Visit note: detachable panel radiators for oil-filled power transformers

The customer builds oil-filled transformers and buys cooling separately. He wants a detachable panel radiator that cools by natural flow of oil and air, with no pump or fan. It is delivered in packs of four and often stored outdoors for months before erection. He takes 500 packs a year, which is 2,000 radiators.

**Fit on the tank**
- Two valves, one above the other, 2,500 mm between centres. Faces follow the IEC 60076-22-2 pattern for DN80: 150 mm square, with four M16 studs on a 160 mm circle, set square. The studs take flanges up to 20 mm thick.
- Each radiator has 600 mm of tank wall and may reach 1.6 m out from the valve faces.
- The valves may carry 12 kN per filled radiator.

**Duty**
- At least 14 kW per radiator at 55 K top-oil rise.
- Oil from -40 to +105 °C; working pressure 0.1 MPa; no leak at a 0.2 MPa test.
- Outdoor service: at least 80 µm of paint on the outside of the radiator, joint faces excepted. The tank hums, and the radiator must not rattle.

**Handling**
- A fitter must be able to bleed air at the top with a spanner, without taking any part right off, and to drain the radiator at the bottom. The tank stays full when a radiator is removed.
- Radiators are lifted upright. Any single lifting point must hold a whole dry radiator.

**Delivery**
- A pack must fit 3.0 m by 1.6 m of lorry floor, 2.5 m high, and weigh no more than 4 t.
- Ports must stay dry, and the radiators must not chafe each other's paint.

**Price**
- €2,400 per radiator, packing included.

---

**How much panel, and how thin**

I start with heat. Natural convection between close panels should give about 190 W per m² of surface at 55 K top-oil rise. That is an estimate to be tested. For 14 kW I need some 74 m².

The valves fix the height at 2,500 mm between header centres. The tank wall fixes the width. I want ducts at a 72 mm pitch, and seven of them make a 520 mm panel. An eighth makes it 592 mm, and with the rods that will stand 4.1 mm proud of each edge it comes to 600.2 mm, over the limit. So it is seven ducts, and 528 mm over the rods.

Each panel is about 1.27 m² a side, measured flat, or 2.54 m² in all. Thirty panels would just do. Because the heat figure is soft I take 33, which gives 84 m² and about 16 kW.

Pitch comes next. At 50 mm, 33 panels reach 1,735 mm from the valve, which is too far. At 45 mm they reach 1,575 mm and fit, but the bank hangs further out on its headers. At 40 mm they reach 1,415 mm. I choose 40 and accept a narrower air gap: 28.6 mm between duct crowns.

Each panel is two pressed half-shells of DC01 drawing steel. Sheet thickness is caught between weight and pressure. With 1.2 mm the radiator weighs 8.7 kN dry and 10.7 kN filled. With 1.5 mm the same 33 panels gain about 210 kg, and the filled weight goes to about 12.8 kN, over what the valves may carry. Going thinner, I estimate that a duct in 1.2 mm sheet balloons at about 0.26 MPa. Bending strength follows thickness squared, so 1.0 mm would balloon at 0.18 MPa, below the test pressure. So the sheet is 1.2 mm.

The price rules out stainless. A radiator holds about 840 kg of sheet, and at roughly €3.50/kg that alone would cost more than the whole radiator may. Painted mild steel it is.

**Getting oil in and out of every panel**

The ducts are 9 mm deep inside at the middle flute and 8 mm at the wings. Between them lie flat lands 11 mm wide, spot welded to hold the two halves together. At each end the ducts open into a cross chamber. The panel's ends slope at 10 degrees, so air climbs to the top header and oil runs down to the bottom one.

The half-shell is symmetrical end to end, so one press tool makes both halves, one of them turned round. At 132,000 a year that tool pays for itself. I draw the creases sharp; the real tool needs a 3 mm radius there.

The headers are 88.9 mm pipe. Each panel has a round mouth at either end, which sits on the pipe over a milled slot, 7 mm wide and 55 mm long in the bore. That is 383 mm² a slot, and 33 slots make 2.7 times the bore's area, so they do not throttle the flow. The slots face the panels, so they also drain the floor of the top pipe and vent the roof of the bottom one. A few millilitres of oil may stay in the tips of each lower mouth, and as much air in each upper one.

**Hanging a tonne on two pipes**

I treat the headers as plain cantilevers, each with half the filled weight, 5.35 kN, at the middle of the bank. At the back of the flange the lever is 732 mm and the 6 mm wall's section modulus is 30,400 mm³: 5,350 × 732 / 30,400 = 129 MPa.

The first slot is worse. It removes the side of the pipe that faces the panels and leaves a second moment of 550,000 mm⁴ with 40.8 mm to the slot's floor: 5,350 × 643.5 × 40.8 / 550,000 = 255 MPa. S235 would yield, so the pipe is S355. A 4 mm wall would see about 375 MPa and yield even in S355. At a 45 mm panel pitch the 6 mm wall would see 287 MPa, which is why I kept the bank short.

The flanges are 18 mm S235 plate to the valve's pattern, turned with a step for the pipe. The moment at the face is 5,350 × 750 = 4.0 kN·m. Shared by two studs over the 113 mm between rows, that is 17.7 kN each, or 113 MPa on an M16's 157 mm². A groove holds an NBR ring that serves first the shipping cover and then the valve. NBR stands hot transformer oil, in which EPDM would swell.

Panels 2.5 m tall could drift together and hum. Four 8 mm rods across each edge of the bank, tacked into half-round seats in every rim, hold the pitch.

**Bleeding, draining and lifting**

Each header has a boss near its far end with an M12 × 1.5 plug: vent on top, drain below. The plug is drilled up its shank and in from one side of its neck, so one turn lets air out under the head. If the thread binds, 40 N·m on the spanner puts about 218 MPa of shear into that neck, and more beside the side hole, so the plug is 42CrMo4.

Two 15 mm lugs sit on the top header, 135 and 695 mm from the first panel. The centre of mass lies near 635 mm, so the second lug takes nearly 90% of the weight. Either eye can take all of it: 8,700 N over 450 mm² beside the eye is 19 MPa.

**Four on a lorry**

Upright, a radiator is 2,683 mm tall, over the height limit. Laid side by side with their panels flat, four need more than 2.1 m of width. Stacked on their long edges, they fit.

In each gap, two beech battens in rubber hose lie near the ends and two foam-wrapped pine bearers lie between them. The edge rods chock the battens on their outer side and keep the bearers from wandering. One steel strap ties a lug of each radiator, with rubber washers to spare the paint. All of this is stock cut to length or die-cut rubber and foam, which suits the price.

**Making it**

Half-shells are pressed and trimmed. Headers are sawn, slotted and drilled. Flanges, bosses and plugs are turned. End plates, lugs and covers are laser cut. M16 bolts, nuts and washers are bought.

1. Spot weld and seam weld the half-shells in pairs.
2. Weld bosses, end plates and lugs to the headers; tap the bosses and flush out the chips while the pipes are still open to reach.
3. Seat all 33 panels on one header in a comb jig, add the other header and weld the mouths.
4. Weld on the flanges and tack the rods.
5. Leak test, then flow coat, because a spray gun cannot reach into 28.6 mm gaps.
6. Fit plugs and brush paint on their heads; fit gaskets and covers; stack and strap.

**Check against the brief**

- Valve fit: met as drawn. Centres 2,500 mm, 150 mm square, four 18 mm holes on 160 mm, 18 mm thick where the studs take 20. The holes leave only 1 mm round each stud, so the centres and the alignment of the two faces must be measured after welding.
- Room on the tank: met, 528 mm wide of 600 and 1,415 mm out of 1,600.
- Filled weight: met, 10.7 kN against 12 kN.
- Heat: to be tested; estimate 16 kW.
- Pressure: to be tested. I expect local yielding at the duct roots at 0.2 MPa, so a first panel must prove it.
- Temperature: to be tested. The NBR needs a grade good for -40 °C that also lasts at +105 °C.
- Paint: to be tested. I ask for 120 µm on the welded radiator, to be measured in the gaps. The plugs are zinc plated for their threads' sake, but some 10 µm of zinc would leave their heads about 70 µm short. So the heads are brushed with at least 80 µm of a paint that holds on zinc, once the plugs are tight; a spanner will chip it, so it needs touching up after bleeding.
- Rattle: to be tested.
- Bleeding and draining: met by layout. The tank's valves keep its oil in.
- Lifting: to be tested. The eye sees 19 MPa with a straight pull. Hung from the first lug alone, the radiator leans about 20 degrees and bends that lug's foot to 8,700 × 0.34 × 35.5 / 1,875 = 56 MPa. The direct pull adds 11, which makes 67 MPa, under yield by a factor of 3.5. A 10 mm lug would see 142 MPa, a factor of only 1.7, which is too little for a lifting point. The top header then carries the whole dry weight, so its bending at the slots beside the lug has to be calculated first. The weld and the header still need a proof lift. Sloping slings bend the lugs in the same way, so the legs must be steep and the hook over the centre of mass.
- Pack: met, 2,685 × 1,432 × 2,196 mm and 3.6 t, within 3,000 × 1,600 × 2,500 mm and 4 t.
- Dry ports: to be tested; the rings are squeezed 20% near the bolts, but the thin covers may bow between them.
- Chafing: to be tested. The lowest battens may see about 400 N from each 2.4 mm panel edge, which could mark the hose in long storage.
- Price: not costed. Sheet, welding, paint and packing have yet to be priced against the €2,400. One press tool, painted mild steel and stock packing serve it.

Three weak spots remain. The first slot's corners will yield locally if the panels and rods give the headers no help. How much they help, and whether the corners stand the tank's hum without fatigue, must be worked out before release. Welding 1.2 mm sheet to a 6 mm wall needs the arc kept on the pipe, and qualified samples. On seismic sites both headers must be braced to the tank, since a stay from a lug would hold only the top one. That need is missed: the braces and their seats have to be worked out from the site's ground motion and the tank's strong points, and the model has none.

design.py (build123d, millimetres) builds the pieces and their assembly, and ends with product, the parts list, where each made piece names the folder of its shop programs. Its other words: bodies: what moves as one, the first standing still; joins: how the copies of a body hold; joints: a tree, each at 0 in the pose drawn; stops: copies that meet at the end of a range; order: each copy with the way it comes from, and how far; show: about six seconds of the product at work; comes_out: pulls right out; part_of: the larger machine; yearly: how many are made in a year; spec: the ratings, loads, sizes and flows of such a product.

FILE: design.py
"""Pressed-steel transformer radiators, blanked off and packed in a stack of four."""
from math import copysign, radians, sqrt, tan

from build123d import *
from build123d.topology import SkipClean


# Panels
CENTRES, WIDTH = 2500, 520
PANELS, PITCH = 33, 40
SHEET = 1.2  # cold-rolled drawing steel
SHOULDER = 10  # degrees; leads air to the top header's slots, and oil to the bottom one's
RIM, CORNER_R = 10, 3
MOUTH_D = 90  # seats a pipe that is 1% oversize
DUCTS, DUCT_PITCH, FLUTE_LENGTH = 7, 72, 2340
FLUTE_W, WING_W, WING_OFFSET = 26, 23, 19  # widths at the foot
FLUTE_H, WING_H, FLANK = 4.5, 4, 28  # inside depths and the flanks' slope in degrees
CHAMBER_R = 15
CORNER_X = CENTRES / 2 - WIDTH / 2 * tan(radians(SHOULDER))
BANK = (PANELS - 1) * PITCH

# Headers: DN80 pipe. In service +x is up, and the two carry the filled weight as cantilevers
DRY_WEIGHT, FILLED_WEIGHT = 8700, 10700  # newtons
PIPE_D = 88.9
PIPE_WALL = 6  # unaided by panels and rods, it sees 130 MPa at the flange and 255 across the first slot
NECK, TAIL = 110, 25  # flange face to first panel; last panel to the pipe's end
SLOT_W, SLOT_FLOOR = 7, 27  # one slot a panel, 55 long in the bore; its floor from the axis
PIPE_CHAMFER = 0.5
END_D, END_T, END_RECESS = 76.5, 5, 5  # the disc lies in the bore, behind its fillet weld

# Flanges mate with the usual DN80 radiator seat (IEC 60076-22-2 type): 150 square, four 18 on 160
FLANGE, FLANGE_T, FLANGE_R = 150, 18, 10
BOLT_CIRCLE, BOLT_HOLE = 160, 18
BORE, SOCKET_D, SOCKET_DEPTH = 83, 90, 8
BOLT_SQUARE = BOLT_CIRCLE / sqrt(2)
PIPE_START, PIPE_END = FLANGE_T - SOCKET_DEPTH - NECK, BANK + TAIL
COVER_T = 4
GASKET_D, GASKET_BORE, GASKET_T = 106, 94, 4  # stretched 2%, it stays in the upright groove
GROOVE_D, GROOVE_BORE, GROOVE_DEPTH = 115, 96, 3.2  # cover or valve bolts down on steel, with the ring squeezed 20%

# Lifting lugs
LUG_W, LUG_T, LUG_TOP, LUG_CHAMFER = 50, 15, 108, 10  # hung from one lug, the radiator leans and bends its foot
LUG_EYE, LUG_HOLE = 80, 20  # eye from the header's axis
LUG_Y = (135, 695)  # either side of the centre of mass: slung from both, the radiator hangs plumb

# Stiffeners: four rods across each edge of the panels, welded into half-round seats in the rims, outside the seam
ROD_D, ROD_L = 8, BANK + 20
TRIM_PLAY = 0.1  # under each rod, for the tolerance of the trimmed seats; the tacks fill it
CORNER_ROD_X, MIDDLE_X = 1190, 400
ROD_STAGGER = 45  # facing middle rods lie either side of a bearer, and keep it from wandering
SIDES = (1, -1)
ROD_SEATS = [(s * x, edge * WIDTH / 2)
             for edge in SIDES for x in (MIDDLE_X - edge * ROD_STAGGER, CORNER_ROD_X) for s in SIDES]

# Vent and drain: ISO metric fine M12 x 1.5
THREAD, THREAD_PITCH = 12, 1.5
BOSS_D, BOSS_H, BOSS_Y = 24, 17, BANK - PITCH / 2  # the drain is like the vent
BOSS_HOLE, SPIGOT_D, SPIGOT_L = 18, 17.8, 3
SEAL_D, SEAL_T = 18, 3
SEAT_D, SEAT_DEPTH = 19.5, 2.4  # the head stops on the boss, with the washer squeezed 20%
PLUG_AF, PLUG_HEAD = 22, 8
PLUG_L, PLUG_CHAMFER, RELIEF_D, RELIEF_L = 19, 1.2, 9.8, 4
BLEED_D, CROSS_D = 3, 2

# Packing: in each gap, a sleeved round batten at either end and two foam-wrapped bearers between them
RADIATORS = 4
BATTEN_D, SLEEVE_D, BATTEN_L = 30, 38, BANK + 40
SLEEVE_BORE, SLEEVE_SQUEEZE = 31, 1  # hose, slipped over the batten and pinched onto it by the stack
BATTEN_X = CORNER_ROD_X - 15  # chocked by the corner rods
BATTEN_PULLED = 30  # the top one at the drain end stands out further than the others
BEARER_W, BEARER_H = 48, 24
WRAP_T, WRAP_R = 10, 6  # the panels' edges sink 4 into the foam
WRAP_W, WRAP_H, BEARER_L = BEARER_W + 2 * WRAP_T, BEARER_H + 2 * WRAP_T, BATTEN_L - 2 * WRAP_T
STACK_PITCH = WIDTH + SLEEVE_D - 2 * SLEEVE_SQUEEZE
STRAP_W, STRAP_T, STRAP_L, STRAP_FOOT = 50, 5, 1920, 65
STRAP_R, STRAP_CHAMFER = 1, 0.4  # round-edged flat bar, its sawn ends broken
STRAP_HOLE = 22  # with the lug's eye, takes up 5 mm of error in the stack
PAD_D, PAD_T = 60, 5
PAD_FITTED = 4.3

# M16 fasteners
BOLT_D, BOLT_AF, HEAD_H, NUT_H = 16, 24, 10, 14.8
COVER_BOLT_L, STRAP_BOLT_L = 45, 60
COLLAR_D, COLLAR_TOP_D, COLLAR_H = 22.6, 19.2, 4.8  # of the lock nut
WASHER_BORE, WASHER_D, WIDE_WASHER_D, WASHER_T = 17, 30, 50, 3

ON_BASE = (Align.CENTER, Align.CENTER, Align.MIN)
UNDER_BASE = (Align.CENTER, Align.CENTER, Align.MAX)


def panel_outline():
    with BuildSketch() as outline:
        Polygon((CENTRES / 2, 0), (CORNER_X, WIDTH / 2), (-CORNER_X, WIDTH / 2),
                (-CENTRES / 2, 0), (-CORNER_X, -WIDTH / 2), (CORNER_X, -WIDTH / 2), align=None)
    return outline.sketch


def relief(skin, base=60, margin=20):
    """A block whose top is the half-shell's oil side (skin 0) or its air side (skin SHEET)."""
    spread = skin * tan(radians(FLANK / 2))  # piece and tool are drawn without their creases' R3
    with BuildPart() as form:
        with Locations((0, 0, skin)):
            Box(CENTRES + 2 * margin, WIDTH + 2 * margin, base + skin, align=UNDER_BASE)
        # A cross chamber at each end
        with BuildSketch(Plane.XY.offset(skin)) as chambers:
            add(panel_outline())
            offset(amount=spread - RIM, kind=Kind.INTERSECTION)
            fillet(chambers.vertices(), CHAMBER_R + spread)
            Rectangle(FLUTE_LENGTH - 2 * spread, WIDTH, mode=Mode.SUBTRACT)
        extrude(amount=FLUTE_H, taper=90 - FLANK)
        # Ducts: a middle flute and two wings each, with lands between them for the spot welds
        for y, width, height in ((0, FLUTE_W, FLUTE_H), (-WING_OFFSET, WING_W, WING_H), (WING_OFFSET, WING_W, WING_H)):
            with BuildSketch(Plane.YZ), Locations((y, skin + height / 2)), GridLocations(DUCT_PITCH, 0, DUCTS, 1):
                Trapezoid(width + 2 * spread, height, FLANK)
            extrude(amount=FLUTE_LENGTH / 2 + CHAMBER_R, both=True)
    return form.part


def make_half_shell():
    oil_side, air_side = relief(0), relief(SHEET)
    with BuildPart() as shell:
        with BuildSketch() as trim:
            add(panel_outline())
            fillet(trim.vertices(), CORNER_R)
            with GridLocations(CENTRES - PIPE_D + MOUTH_D, 0, 2, 1):  # mouths; the headers sit on their floors
                Circle(MOUTH_D / 2, mode=Mode.SUBTRACT)
            with Locations(ROD_SEATS):
                Circle(ROD_D / 2, mode=Mode.SUBTRACT)
        extrude(amount=2 * FLUTE_H, both=True)
        add(air_side, mode=Mode.INTERSECT)
        add(oil_side, mode=Mode.SUBTRACT)
    return shell.part


def make_header():
    """Along z from the first panel; the panels lie toward -x. Each bay between two panels keeps its own faces."""
    stations = [PIPE_START, *(i * PITCH for i in range(PANELS)), PIPE_END - PIPE_CHAMFER]
    outer, inner = PIPE_D / 2, PIPE_D / 2 - PIPE_WALL
    with BuildPart() as header, SkipClean():
        with BuildLine(Plane.XZ) as wall:
            Polyline(*((outer, z) for z in stations), (outer - PIPE_CHAMFER, PIPE_END), (inner + PIPE_CHAMFER, PIPE_END),
                     *((inner, z) for z in reversed(stations)), close=True)
        revolve(Face(wall.wire()), Axis.Z, clean=False)
        with BuildSketch(Plane.YZ.offset(-SLOT_FLOOR)), GridLocations(0, PITCH, 1, PANELS, align=Align.MIN):
            Rectangle(PIPE_D, SLOT_W)
        extrude(amount=-outer, mode=Mode.SUBTRACT, clean=False)
        with BuildSketch(Plane.YZ), Locations((0, BOSS_Y)):
            Circle(BOSS_HOLE / 2)
        extrude(amount=PIPE_D, mode=Mode.SUBTRACT, clean=False)
    return header.part


def square_plate(thickness, bore=0):
    """The outline and bolt holes that flange and cover share."""
    with BuildPart() as plate:
        with BuildSketch():
            RectangleRounded(FLANGE, FLANGE, FLANGE_R)
            with GridLocations(BOLT_SQUARE, BOLT_SQUARE, 2, 2):
                Circle(BOLT_HOLE / 2, mode=Mode.SUBTRACT)
            if bore:
                Circle(bore / 2, mode=Mode.SUBTRACT)
        extrude(amount=thickness)
    return plate.part


def round_stock(diameter, length, bore=0):
    with BuildPart() as stock:
        Cylinder(diameter / 2, length, align=ON_BASE)
        if bore:
            Hole(bore / 2)
    return stock.part


def make_flange():
    with BuildPart() as flange:
        add(square_plate(FLANGE_T, BORE))
        with Locations((0, 0, FLANGE_T)):  # step that seats the pipe
            Cylinder(SOCKET_D / 2, SOCKET_DEPTH, align=UNDER_BASE, mode=Mode.SUBTRACT)
        with BuildSketch():  # gasket groove; the land inside it bears on a seat's flat gasket
            Circle(GROOVE_D / 2)
            Circle(GROOVE_BORE / 2, mode=Mode.SUBTRACT)
        extrude(amount=GROOVE_DEPTH, mode=Mode.SUBTRACT)
    return flange.part


def make_cover():
    return square_plate(COVER_T)


def make_gasket():
    return round_stock(GASKET_D, GASKET_T, GASKET_BORE)


def make_end_plate():
    return round_stock(END_D, END_T)


def make_lug():
    """About the header's axis."""
    with BuildPart() as lug:
        with BuildSketch() as outline:
            Rectangle(LUG_TOP, LUG_W, align=(Align.MIN, Align.CENTER))
            chamfer(outline.vertices().group_by(Axis.X)[-1], LUG_CHAMFER)
            Circle(PIPE_D / 2, mode=Mode.SUBTRACT)
            with Locations((LUG_EYE, 0)):
                Circle(LUG_HOLE / 2, mode=Mode.SUBTRACT)
        extrude(amount=LUG_T)
    return lug.part


def make_stiffener():
    return round_stock(ROD_D, ROD_L)


def make_boss():
    """The spigot ends within the pipe's wall, so no air is trapped round it."""
    with BuildPart() as boss:
        Cylinder(BOSS_D / 2, BOSS_H, align=ON_BASE)
        Cylinder(SPIGOT_D / 2, SPIGOT_L, align=UNDER_BASE)
        with Locations((0, 0, BOSS_H)):
            CounterBoreHole(THREAD / 2, SEAT_D / 2, SEAT_DEPTH)
    return boss.part


def hexagon(across_flats, height, both_ends=True):
    """A hexagon head or nut with its corners chamfered at 30 degrees."""
    flat, corner = across_flats / 2, 0.6 * across_flats
    drop = (corner - flat) * tan(radians(30))
    with BuildPart() as head:
        with BuildSketch():
            RegularPolygon(flat, 6, major_radius=False)
        extrude(amount=height)
        with BuildSketch(Plane.XZ):
            Polygon((flat, height), (corner, height - drop), (corner, height), align=None)
            if both_ends:
                Polygon((flat, 0), (corner, 0), (corner, drop), align=None)
        revolve(axis=Axis.Z, mode=Mode.SUBTRACT)
    return head.part


def make_plug():
    """Eased by a turn, it bleeds through the shank and out under the head."""
    with BuildPart() as plug:
        with Locations((0, 0, -PLUG_L)):
            Cylinder(THREAD / 2, PLUG_L - RELIEF_L, align=ON_BASE)
        chamfer(plug.edges().sort_by(Axis.Z)[0], PLUG_CHAMFER)
        Cylinder(RELIEF_D / 2, RELIEF_L, align=UNDER_BASE)
        add(hexagon(PLUG_AF, PLUG_HEAD, both_ends=False))
        Cylinder(BLEED_D / 2, PLUG_L, align=UNDER_BASE, mode=Mode.SUBTRACT)
        Cone(BLEED_D / 2, 0, BLEED_D / 2 / tan(radians(59)), align=ON_BASE, mode=Mode.SUBTRACT)
        with Locations(Plane.YZ * Pos(0, -RELIEF_L / 2)):
            Cylinder(CROSS_D / 2, RELIEF_D, align=ON_BASE, mode=Mode.SUBTRACT)
    return plug.part


def make_plug_washer():
    return round_stock(SEAL_D, SEAL_T, THREAD)


def make_batten():
    return round_stock(BATTEN_D, BATTEN_L)


def make_sleeve():
    return round_stock(SLEEVE_D, BATTEN_L, SLEEVE_BORE)


def make_bearer():
    with BuildPart() as bearer:
        Box(BEARER_W, BEARER_H, BEARER_L, align=ON_BASE)
    return bearer.part


def make_wrap():
    with BuildPart() as wrap:
        with BuildSketch():
            RectangleRounded(WRAP_W, WRAP_H, WRAP_R)
            Rectangle(BEARER_W, BEARER_H, mode=Mode.SUBTRACT)
        extrude(amount=BEARER_L)
    return wrap.part


def make_wrap_end():
    with BuildPart() as end:
        with BuildSketch():
            RectangleRounded(WRAP_W, WRAP_H, WRAP_R)
        extrude(amount=WRAP_T)
    return end.part


def make_strap():
    """Along x from its lowest hole."""
    with BuildPart() as strap:
        with BuildSketch(Plane.YZ.offset(-STRAP_FOOT)):
            RectangleRounded(STRAP_W, STRAP_T, STRAP_R, align=(Align.CENTER, Align.MIN))
        extrude(amount=STRAP_L)
        chamfer(strap.faces().filter_by(Axis.X).edges(), STRAP_CHAMFER)
        with GridLocations(STACK_PITCH, 0, RADIATORS, 1, align=Align.MIN):
            Hole(STRAP_HOLE / 2)
    return strap.part


def make_rubber_washer():
    return round_stock(PAD_D, PAD_T, WASHER_BORE)


def make_bolt(length):
    with BuildPart() as bolt:
        Cylinder(BOLT_D / 2, length, align=UNDER_BASE)
        chamfer(bolt.edges().sort_by(Axis.Z)[0], 0.6)
        add(hexagon(BOLT_AF, HEAD_H))
    return bolt.part


def make_nut(locking=False):
    with BuildPart() as nut:
        add(hexagon(BOLT_AF, NUT_H))
        if locking:
            with Locations((0, 0, NUT_H)):
                Cone(COLLAR_D / 2, COLLAR_TOP_D / 2, COLLAR_H, align=ON_BASE)
        Hole(BOLT_D / 2)
    return nut.part


# Places. The first panels lie in y = 0; the top headers, with the lugs, are at +x.
LEVELS = [(WIDTH + ROD_D) / 2 + TRIM_PLAY + k * STACK_PITCH for k in range(RADIATORS)]
GAPS = [z + STACK_PITCH / 2 for z in LEVELS[:-1]]
HEADERS = [Plane((s * CENTRES / 2, 0, z), x_dir=(s, 0, 0), z_dir=(0, 1, 0)).location for z in LEVELS for s in SIDES]
ALONG_Y, FLIP, OUTWARD = Rot(-90, 0, 0), Rot(180, 0, 0), Rot(0, 90, 0)
SHELLS = [Plane((0, i * PITCH, z), x_dir=(s, 0, 0), z_dir=(0, -s, 0)).location for z in LEVELS for i in range(PANELS) for s in SIDES]
RODS = [Pos(x, (BANK - ROD_L) / 2, z + edge + copysign(TRIM_PLAY, edge)) * ALONG_Y for z in LEVELS for x, edge in ROD_SEATS]
BATTENS = [Pos(s * BATTEN_X, (BANK - BATTEN_L) / 2, z) * ALONG_Y for z in GAPS for s in SIDES]
BATTENS[-1] *= Pos(Z=-BATTEN_PULLED)
BEARERS = [Pos(s * MIDDLE_X, (BANK - BEARER_L) / 2, z) * ALONG_Y for z in GAPS for s in SIDES]
BOSSES = [h * Pos(PIPE_D / 2, 0, BOSS_Y) * OUTWARD for h in HEADERS]
EYES = [h * Pos(LUG_EYE, 0, LUG_Y[1]) for h in HEADERS[::2]]
COVER_FACE = -NECK - COVER_T
FLANGE_HOLES = [h * hole for h in HEADERS for hole in GridLocations(BOLT_SQUARE, BOLT_SQUARE, 2, 2)]
COVER_SEATS = [hole * Pos(Z=COVER_FACE) * FLIP for hole in FLANGE_HOLES]
STRAP_SEATS = [eye * Pos(Z=-PAD_FITTED) * FLIP for eye in EYES]
NUT_SEATS = [hole * Pos(Z=FLANGE_T - NECK) for hole in FLANGE_HOLES]
LOCK_SEATS = [eye * Pos(Z=LUG_T + PAD_FITTED + STRAP_T) for eye in EYES]

if __name__ == "__main__":
    half_shell, header, flange, end_plate = make_half_shell(), make_header(), make_flange(), make_end_plate()
    lug, stiffener, boss, plug, plug_washer = make_lug(), make_stiffener(), make_boss(), make_plug(), make_plug_washer()
    gasket, cover, batten, sleeve = make_gasket(), make_cover(), make_batten(), make_sleeve()
    bearer, wrap, wrap_end = make_bearer(), make_wrap(), make_wrap_end()
    strap, rubber_washer = make_strap(), make_rubber_washer()
    cover_bolt, strap_bolt = make_bolt(COVER_BOLT_L), make_bolt(STRAP_BOLT_L)
    nut, lock_nut = make_nut(), make_nut(locking=True)
    washer, wide_washer = (round_stock(d, WASHER_T, WASHER_BORE) for d in (WASHER_D, WIDE_WASHER_D))
    assembly = Compound(children=[
        *[place * half_shell for place in SHELLS],  # Half-shell
        *[place * header for place in HEADERS],  # Header
        *[place * Pos(Z=-NECK) * flange for place in HEADERS],  # Flange
        *[place * Pos(Z=PIPE_END - END_RECESS - END_T) * end_plate for place in HEADERS],  # End plate
        *[place * Pos(Z=y) * lug for place in HEADERS[::2] for y in LUG_Y],  # Lug
        *[place * stiffener for place in RODS],  # Stiffener
        *[place * boss for place in BOSSES],  # Boss
        *[place * Pos(Z=BOSS_H - SEAT_DEPTH) * plug_washer for place in BOSSES],  # Plug washer
        *[place * Pos(Z=BOSS_H) * plug for place in BOSSES],  # Plug
        *[place * Pos(Z=GROOVE_DEPTH - GASKET_T - NECK) * gasket for place in HEADERS],  # Gasket
        *[place * Pos(Z=COVER_FACE) * cover for place in HEADERS],  # Cover
        *[place * Pos(Y=(SLEEVE_BORE - BATTEN_D) / 2) * batten for place in BATTENS],  # Batten
        *[place * sleeve for place in BATTENS],  # Sleeve
        *[place * bearer for place in BEARERS],  # Bearer
        *[place * wrap for place in BEARERS],  # Wrap
        *[place * Pos(Z=z) * wrap_end for place in BEARERS for z in (-WRAP_T, BEARER_L)],  # Wrap end
        EYES[0] * Pos(Z=LUG_T + PAD_FITTED) * Rot(Z=-90) * strap,  # Strap-1
        *[place * Pos(Z=z) * rubber_washer for place in EYES for z in (-PAD_T, LUG_T)],  # Rubber washer
        *[place * washer for place in COVER_SEATS + NUT_SEATS + LOCK_SEATS],  # Washer
        *[place * wide_washer for place in STRAP_SEATS],  # Wide washer
        *[place * Pos(Z=WASHER_T) * cover_bolt for place in COVER_SEATS],  # Cover bolt
        *[place * Pos(Z=WASHER_T) * strap_bolt for place in STRAP_SEATS],  # Strap bolt
        *[place * Pos(Z=WASHER_T) * nut for place in NUT_SEATS],  # Nut
        *[place * Pos(Z=WASHER_T) * lock_nut for place in LOCK_SEATS],  # Lock nut
    ])

FRONT, BACK, ABOVE = [0, -1, 0], [0, 1, 0], [0, 0, 1]


def copies(piece, count, lot=0):
    """The names in one lot of a piece's copies."""
    return [f"{piece}-{lot * count + n + 1}" for n in range(count)]


def point(place, z):
    return list((place * Pos(Z=z)).position)


def put(names, way, travel=80):
    return {"put": names, "from": way, "travel": travel}


def radiator_welds(k):
    # The beads, which also close the play round boss, end plate and flange, are not drawn
    shells, headers = copies("Half-shell", 2 * PANELS, k), copies("Header", 2, k)
    # Rims are seam welded 4 wide on their inner half; each land has 6 mm spots at 20, the first 6 from its tip
    # The outer edges of each welded panel are then broken 0.3 on a belt; they are drawn square
    pairs = list(zip(shells[::2], shells[1::2]))
    pairs += [(shell, header) for shell in shells for header in headers]  # round each mouth, with the arc on the pipe
    # One tack in every panel's seat: from the front in two opposite quarters of the panel, from the back in the others
    for rod, (x, edge) in zip(copies("Stiffener", len(ROD_SEATS), k), ROD_SEATS):
        pairs += [(rod, shell) for shell in (shells[::2] if x * edge > 0 else shells[1::2])]
    # Fillets: 8 on the flange, with a sealing run in its bore; 4 on end plate and boss; 6 on the lugs
    pairs += [pair for piece in ("Flange", "End plate", "Boss") for pair in zip(copies(piece, 2, k), headers)]
    pairs += [(lug, headers[0]) for lug in copies("Lug", 2, k)]
    return [[a, b, "weld"] for a, b in pairs]


def layer_joins(k):
    """The padded battens and bearers lie across radiator k's panel edges and carry the next radiator."""
    below, above = (copies("Half-shell", 2 * PANELS, n)[4::14] for n in (k, k + 1))
    pads = copies("Sleeve", 2, k) + copies("Wrap", 2, k)
    pairs = list(zip(copies("Batten", 2, k), copies("Sleeve", 2, k)))
    pairs += [(pad, shell) for pad in pads for shell in below] + [(shell, pad) for pad in pads for shell in above]
    # Foam ends, stuck on with contact adhesive, shut each bearer into its wrap
    ends = [[end, wrap, "glue"] for n, wrap in enumerate(copies("Wrap", 2, k), 2 * k) for end in copies("Wrap end", 2, n)]
    return [[a, b, "rests"] for a, b in pairs] + ends


def radiator_steps(k):
    panels = range(k * PANELS, (k + 1) * PANELS)
    steps = []
    for n in panels:
        first, second = copies("Half-shell", 2, n)
        steps.append({"group": f"panel {n + 1}", "steps": [{"put": [first]}, put([second], BACK, 20)]})
    for n, s in enumerate(SIDES, 2 * k):  # the boss is tapped, and the chips flushed out, before the panels go on
        steps.append({"group": f"header {n + 1}", "steps": [
            {"put": copies("Header", 1, n)}, put(copies("Boss", 1, n), [s, 0, 0]), put(copies("End plate", 1, n), BACK)]})
    steps += [{"put": [f"@header {2 * k + 1}"]}, put(copies("Lug", 2, k), [1, 0, 0])]
    steps += [put([f"@panel {n + 1}"], [-1, 0, 0]) for n in panels]  # a comb jig seats them all at once
    steps += [put([f"@header {2 * k + 2}"], [-1, 0, 0]), put(copies("Flange", 2, k), FRONT)]
    steps += [put(copies("Stiffener", 4, n), [0, 0, s]) for n, s in enumerate(SIDES, 2 * k)]
    # Leak tested and painted, then closed
    for n, s in enumerate(SIDES, 2 * k):
        steps += [put(copies(piece, 1, n), [s, 0, 0]) for piece in ("Plug washer", "Plug")]
    steps += [put(copies(piece, count, k), FRONT) for piece, count in (("Gasket", 2), ("Cover", 2), ("Washer", 8), ("Cover bolt", 8))]
    for n, s in enumerate(SIDES, 2 * k):  # in from the side, behind the flange
        for names in (copies("Washer", 4, len(HEADERS) + n), copies("Nut", 4, n)):
            steps += [{"put": names[row::2], "path": [[0, 30, 0], [0, 0, s * way * WIDTH]]} for row, way in enumerate(SIDES)]
    return steps


def pack_steps():
    steps = [{"group": f"radiator {k + 1}", "steps": radiator_steps(k)} for k in range(RADIATORS)]
    steps.append({"put": ["@radiator 1"]})
    for k in range(RADIATORS - 1):
        for n in (2 * k, 2 * k + 1):
            batten = [{"put": copies("Batten", 1, n)}, put(copies("Sleeve", 1, n), FRONT, BANK + 80)]
            bearer = [{"put": copies("Bearer", 1, n)}, put(copies("Wrap", 1, n), FRONT, BANK + 80)]
            bearer += [put([end], way) for end, way in zip(copies("Wrap end", 2, n), (FRONT, BACK))]
            for name, padding in ((f"batten {n + 1}", batten), (f"bearer {n + 1}", bearer)):
                steps += [{"group": name, "steps": padding}, put([f"@{name}"], ABOVE)]
        steps.append(put([f"@radiator {k + 2}"], ABOVE))
    pads = copies("Rubber washer", 2 * RADIATORS)
    washers = copies("Washer", len(COVER_SEATS + NUT_SEATS + LOCK_SEATS))[-RADIATORS:]
    bolts, nuts = copies("Strap bolt", RADIATORS), copies("Lock nut", RADIATORS)
    steps += [put(names, FRONT) for names in (pads[::2], copies("Wide washer", RADIATORS), bolts)]
    return steps + [put(names, BACK) for names in (pads[1::2], ["Strap-1"], washers, nuts)]


STEEL, SHEET_STEEL, PIPE_STEEL = "mild steel S235", "steel DC01", "structural steel S355"
PLUG_STEEL = "alloy steel 42CrMo4"  # the drilled neck bears a spanner's 40 N m, which brass would not
GREY, PADDING = "#b4b2b8 paint", "#c8c4c6 plastic"
PLUGS = [f"{use} {k + 1}" for k in range(RADIATORS) for use in ("vent", "drain")]
INLET, OUTLET = (point(place, PIPE_START) for place in HEADERS[:2])

product = {
    "name": "Transformer panel radiators, pack of four",
    "yearly": 500,
    "pieces": {
        "Half-shell": {"folder": "half_shell", "material": SHEET_STEEL, "finish": GREY},
        "Header": {"folder": "header", "material": PIPE_STEEL, "finish": GREY},
        "Flange": {"folder": "flange", "material": STEEL, "finish": GREY},
        "End plate": {"folder": "end_plate", "material": STEEL, "finish": GREY},
        "Lug": {"folder": "lug", "material": STEEL, "finish": GREY},
        "Stiffener": {"folder": "stiffener", "material": STEEL, "finish": GREY},
        "Boss": {"folder": "boss", "material": STEEL, "finish": GREY, "threads": [
            {"male": False, "d": THREAD, "pitch": THREAD_PITCH, "from": [0, 0, BOSS_H - SEAT_DEPTH], "to": [0, 0, -SPIGOT_L]}]},
        "Plug": {"folder": "plug", "material": PLUG_STEEL, "finish": GREY, "threads": [  # zinc plated; only the head is painted, once tight
            {"male": True, "d": THREAD, "pitch": THREAD_PITCH, "from": [0, 0, -RELIEF_L], "to": [0, 0, -PLUG_L]}]},
        "Plug washer": {"folder": "plug_washer", "material": "rubber NBR", "finish": "black rubber"},
        "Gasket": {"folder": "gasket", "material": "rubber NBR", "finish": "black rubber"},
        "Cover": {"folder": "cover", "material": STEEL, "finish": "#c48a14 paint"},
        "Batten": {"folder": "batten", "material": "beech", "finish": "beech"},
        "Sleeve": {"folder": "sleeve", "material": "rubber EPDM", "finish": PADDING},
        "Bearer": {"folder": "bearer", "material": "pine", "finish": "pine"},
        "Wrap": {"folder": "wrap", "material": "foam", "finish": PADDING},
        "Wrap end": {"folder": "wrap_end", "material": "foam", "finish": PADDING},
        "Strap": {"folder": "strap", "material": STEEL, "finish": "#5e1f2a paint"},
        "Rubber washer": {"folder": "rubber_washer", "material": "rubber NBR", "finish": "black rubber"},
        "Cover bolt": {"bought": f"ISO4017 M{BOLT_D}x{COVER_BOLT_L}"},
        "Strap bolt": {"bought": f"ISO4017 M{BOLT_D}x{STRAP_BOLT_L}"},
        "Nut": {"bought": f"ISO4032 M{BOLT_D}"},
        "Lock nut": {"bought": f"ISO7040 M{BOLT_D}"},
        "Washer": {"bought": f"ISO7089 M{BOLT_D}"},
        "Wide washer": {"bought": "large washer ISO 7093, 17 x 50 x 3", "material": "steel", "finish": "zinc steel", "grams": 41},
    },
    "bodies": {"pack": [], **{name: [f"Plug-{n}"] for n, name in enumerate(PLUGS, 1)}},
    "joins": [join for k in range(RADIATORS) for join in radiator_welds(k)]
             + [join for k in range(RADIATORS - 1) for join in layer_joins(k)],
    "joints": [{"name": name, "type": "screw", "on": "pack", "moves": name, "at": point(place, 0),
                "axis": list(place.z_axis.direction), "pitch": THREAD_PITCH, "range": [0, 12 * 360], "comes_out": True}
               for name, place in zip(PLUGS, BOSSES)],
    "stops": [{"joint": name, "at": 0, "between": [f"Plug-{n}", f"Boss-{n}"]} for n, name in enumerate(PLUGS, 1)],
    "order": pack_steps(),
    "show": [{"move": {name: angle for name in PLUGS[::2]}, "seconds": 3} for angle in (1800, 0)],
    "part_of": "oil-filled power transformer",
    "spec": {
        "cooling": "ONAN",
        "grams": 3_500_000,
        # Leak test at twice the working pressure
        # In service the tank holds each flange with half the filled weight, on a line through the middle of the bank
        "loads": [{"in": "Header-1", "bar": 2}, {"in": "Half-shell-1", "bar": 2},
                  {"on": "Lug-2", "newtons": DRY_WEIGHT, "way": [1, 0, 0]},
                  *({"on": flange, "newtons": FILLED_WEIGHT / 2, "way": [1, 0, 0], "at": point(place, BANK / 2)}
                    for flange, place in zip(copies("Flange", 2), HEADERS))],
        # Oil runs from flange to flange once the covers are off; air leaves by the vent
        "flows": [{"of": "mineral oil", "bar": 1, "in": INLET, "out": OUTLET, "bore": SLOT_W},
                  {"of": "air", "bar": 1, "in": point(BOSSES[0], -SPIGOT_L), "out": point(BOSSES[0] * Pos(X=BOSS_D), BOSS_H),
                   "open": {"vent 1": 720}, "shut": {"vent 1": 0}, "bore": CROSS_D}],
        "mates": [[flange, "radiator", point(place, -NECK), FRONT]
                  for flange, place in zip(copies("Flange", len(HEADERS)), HEADERS)],
    },
}
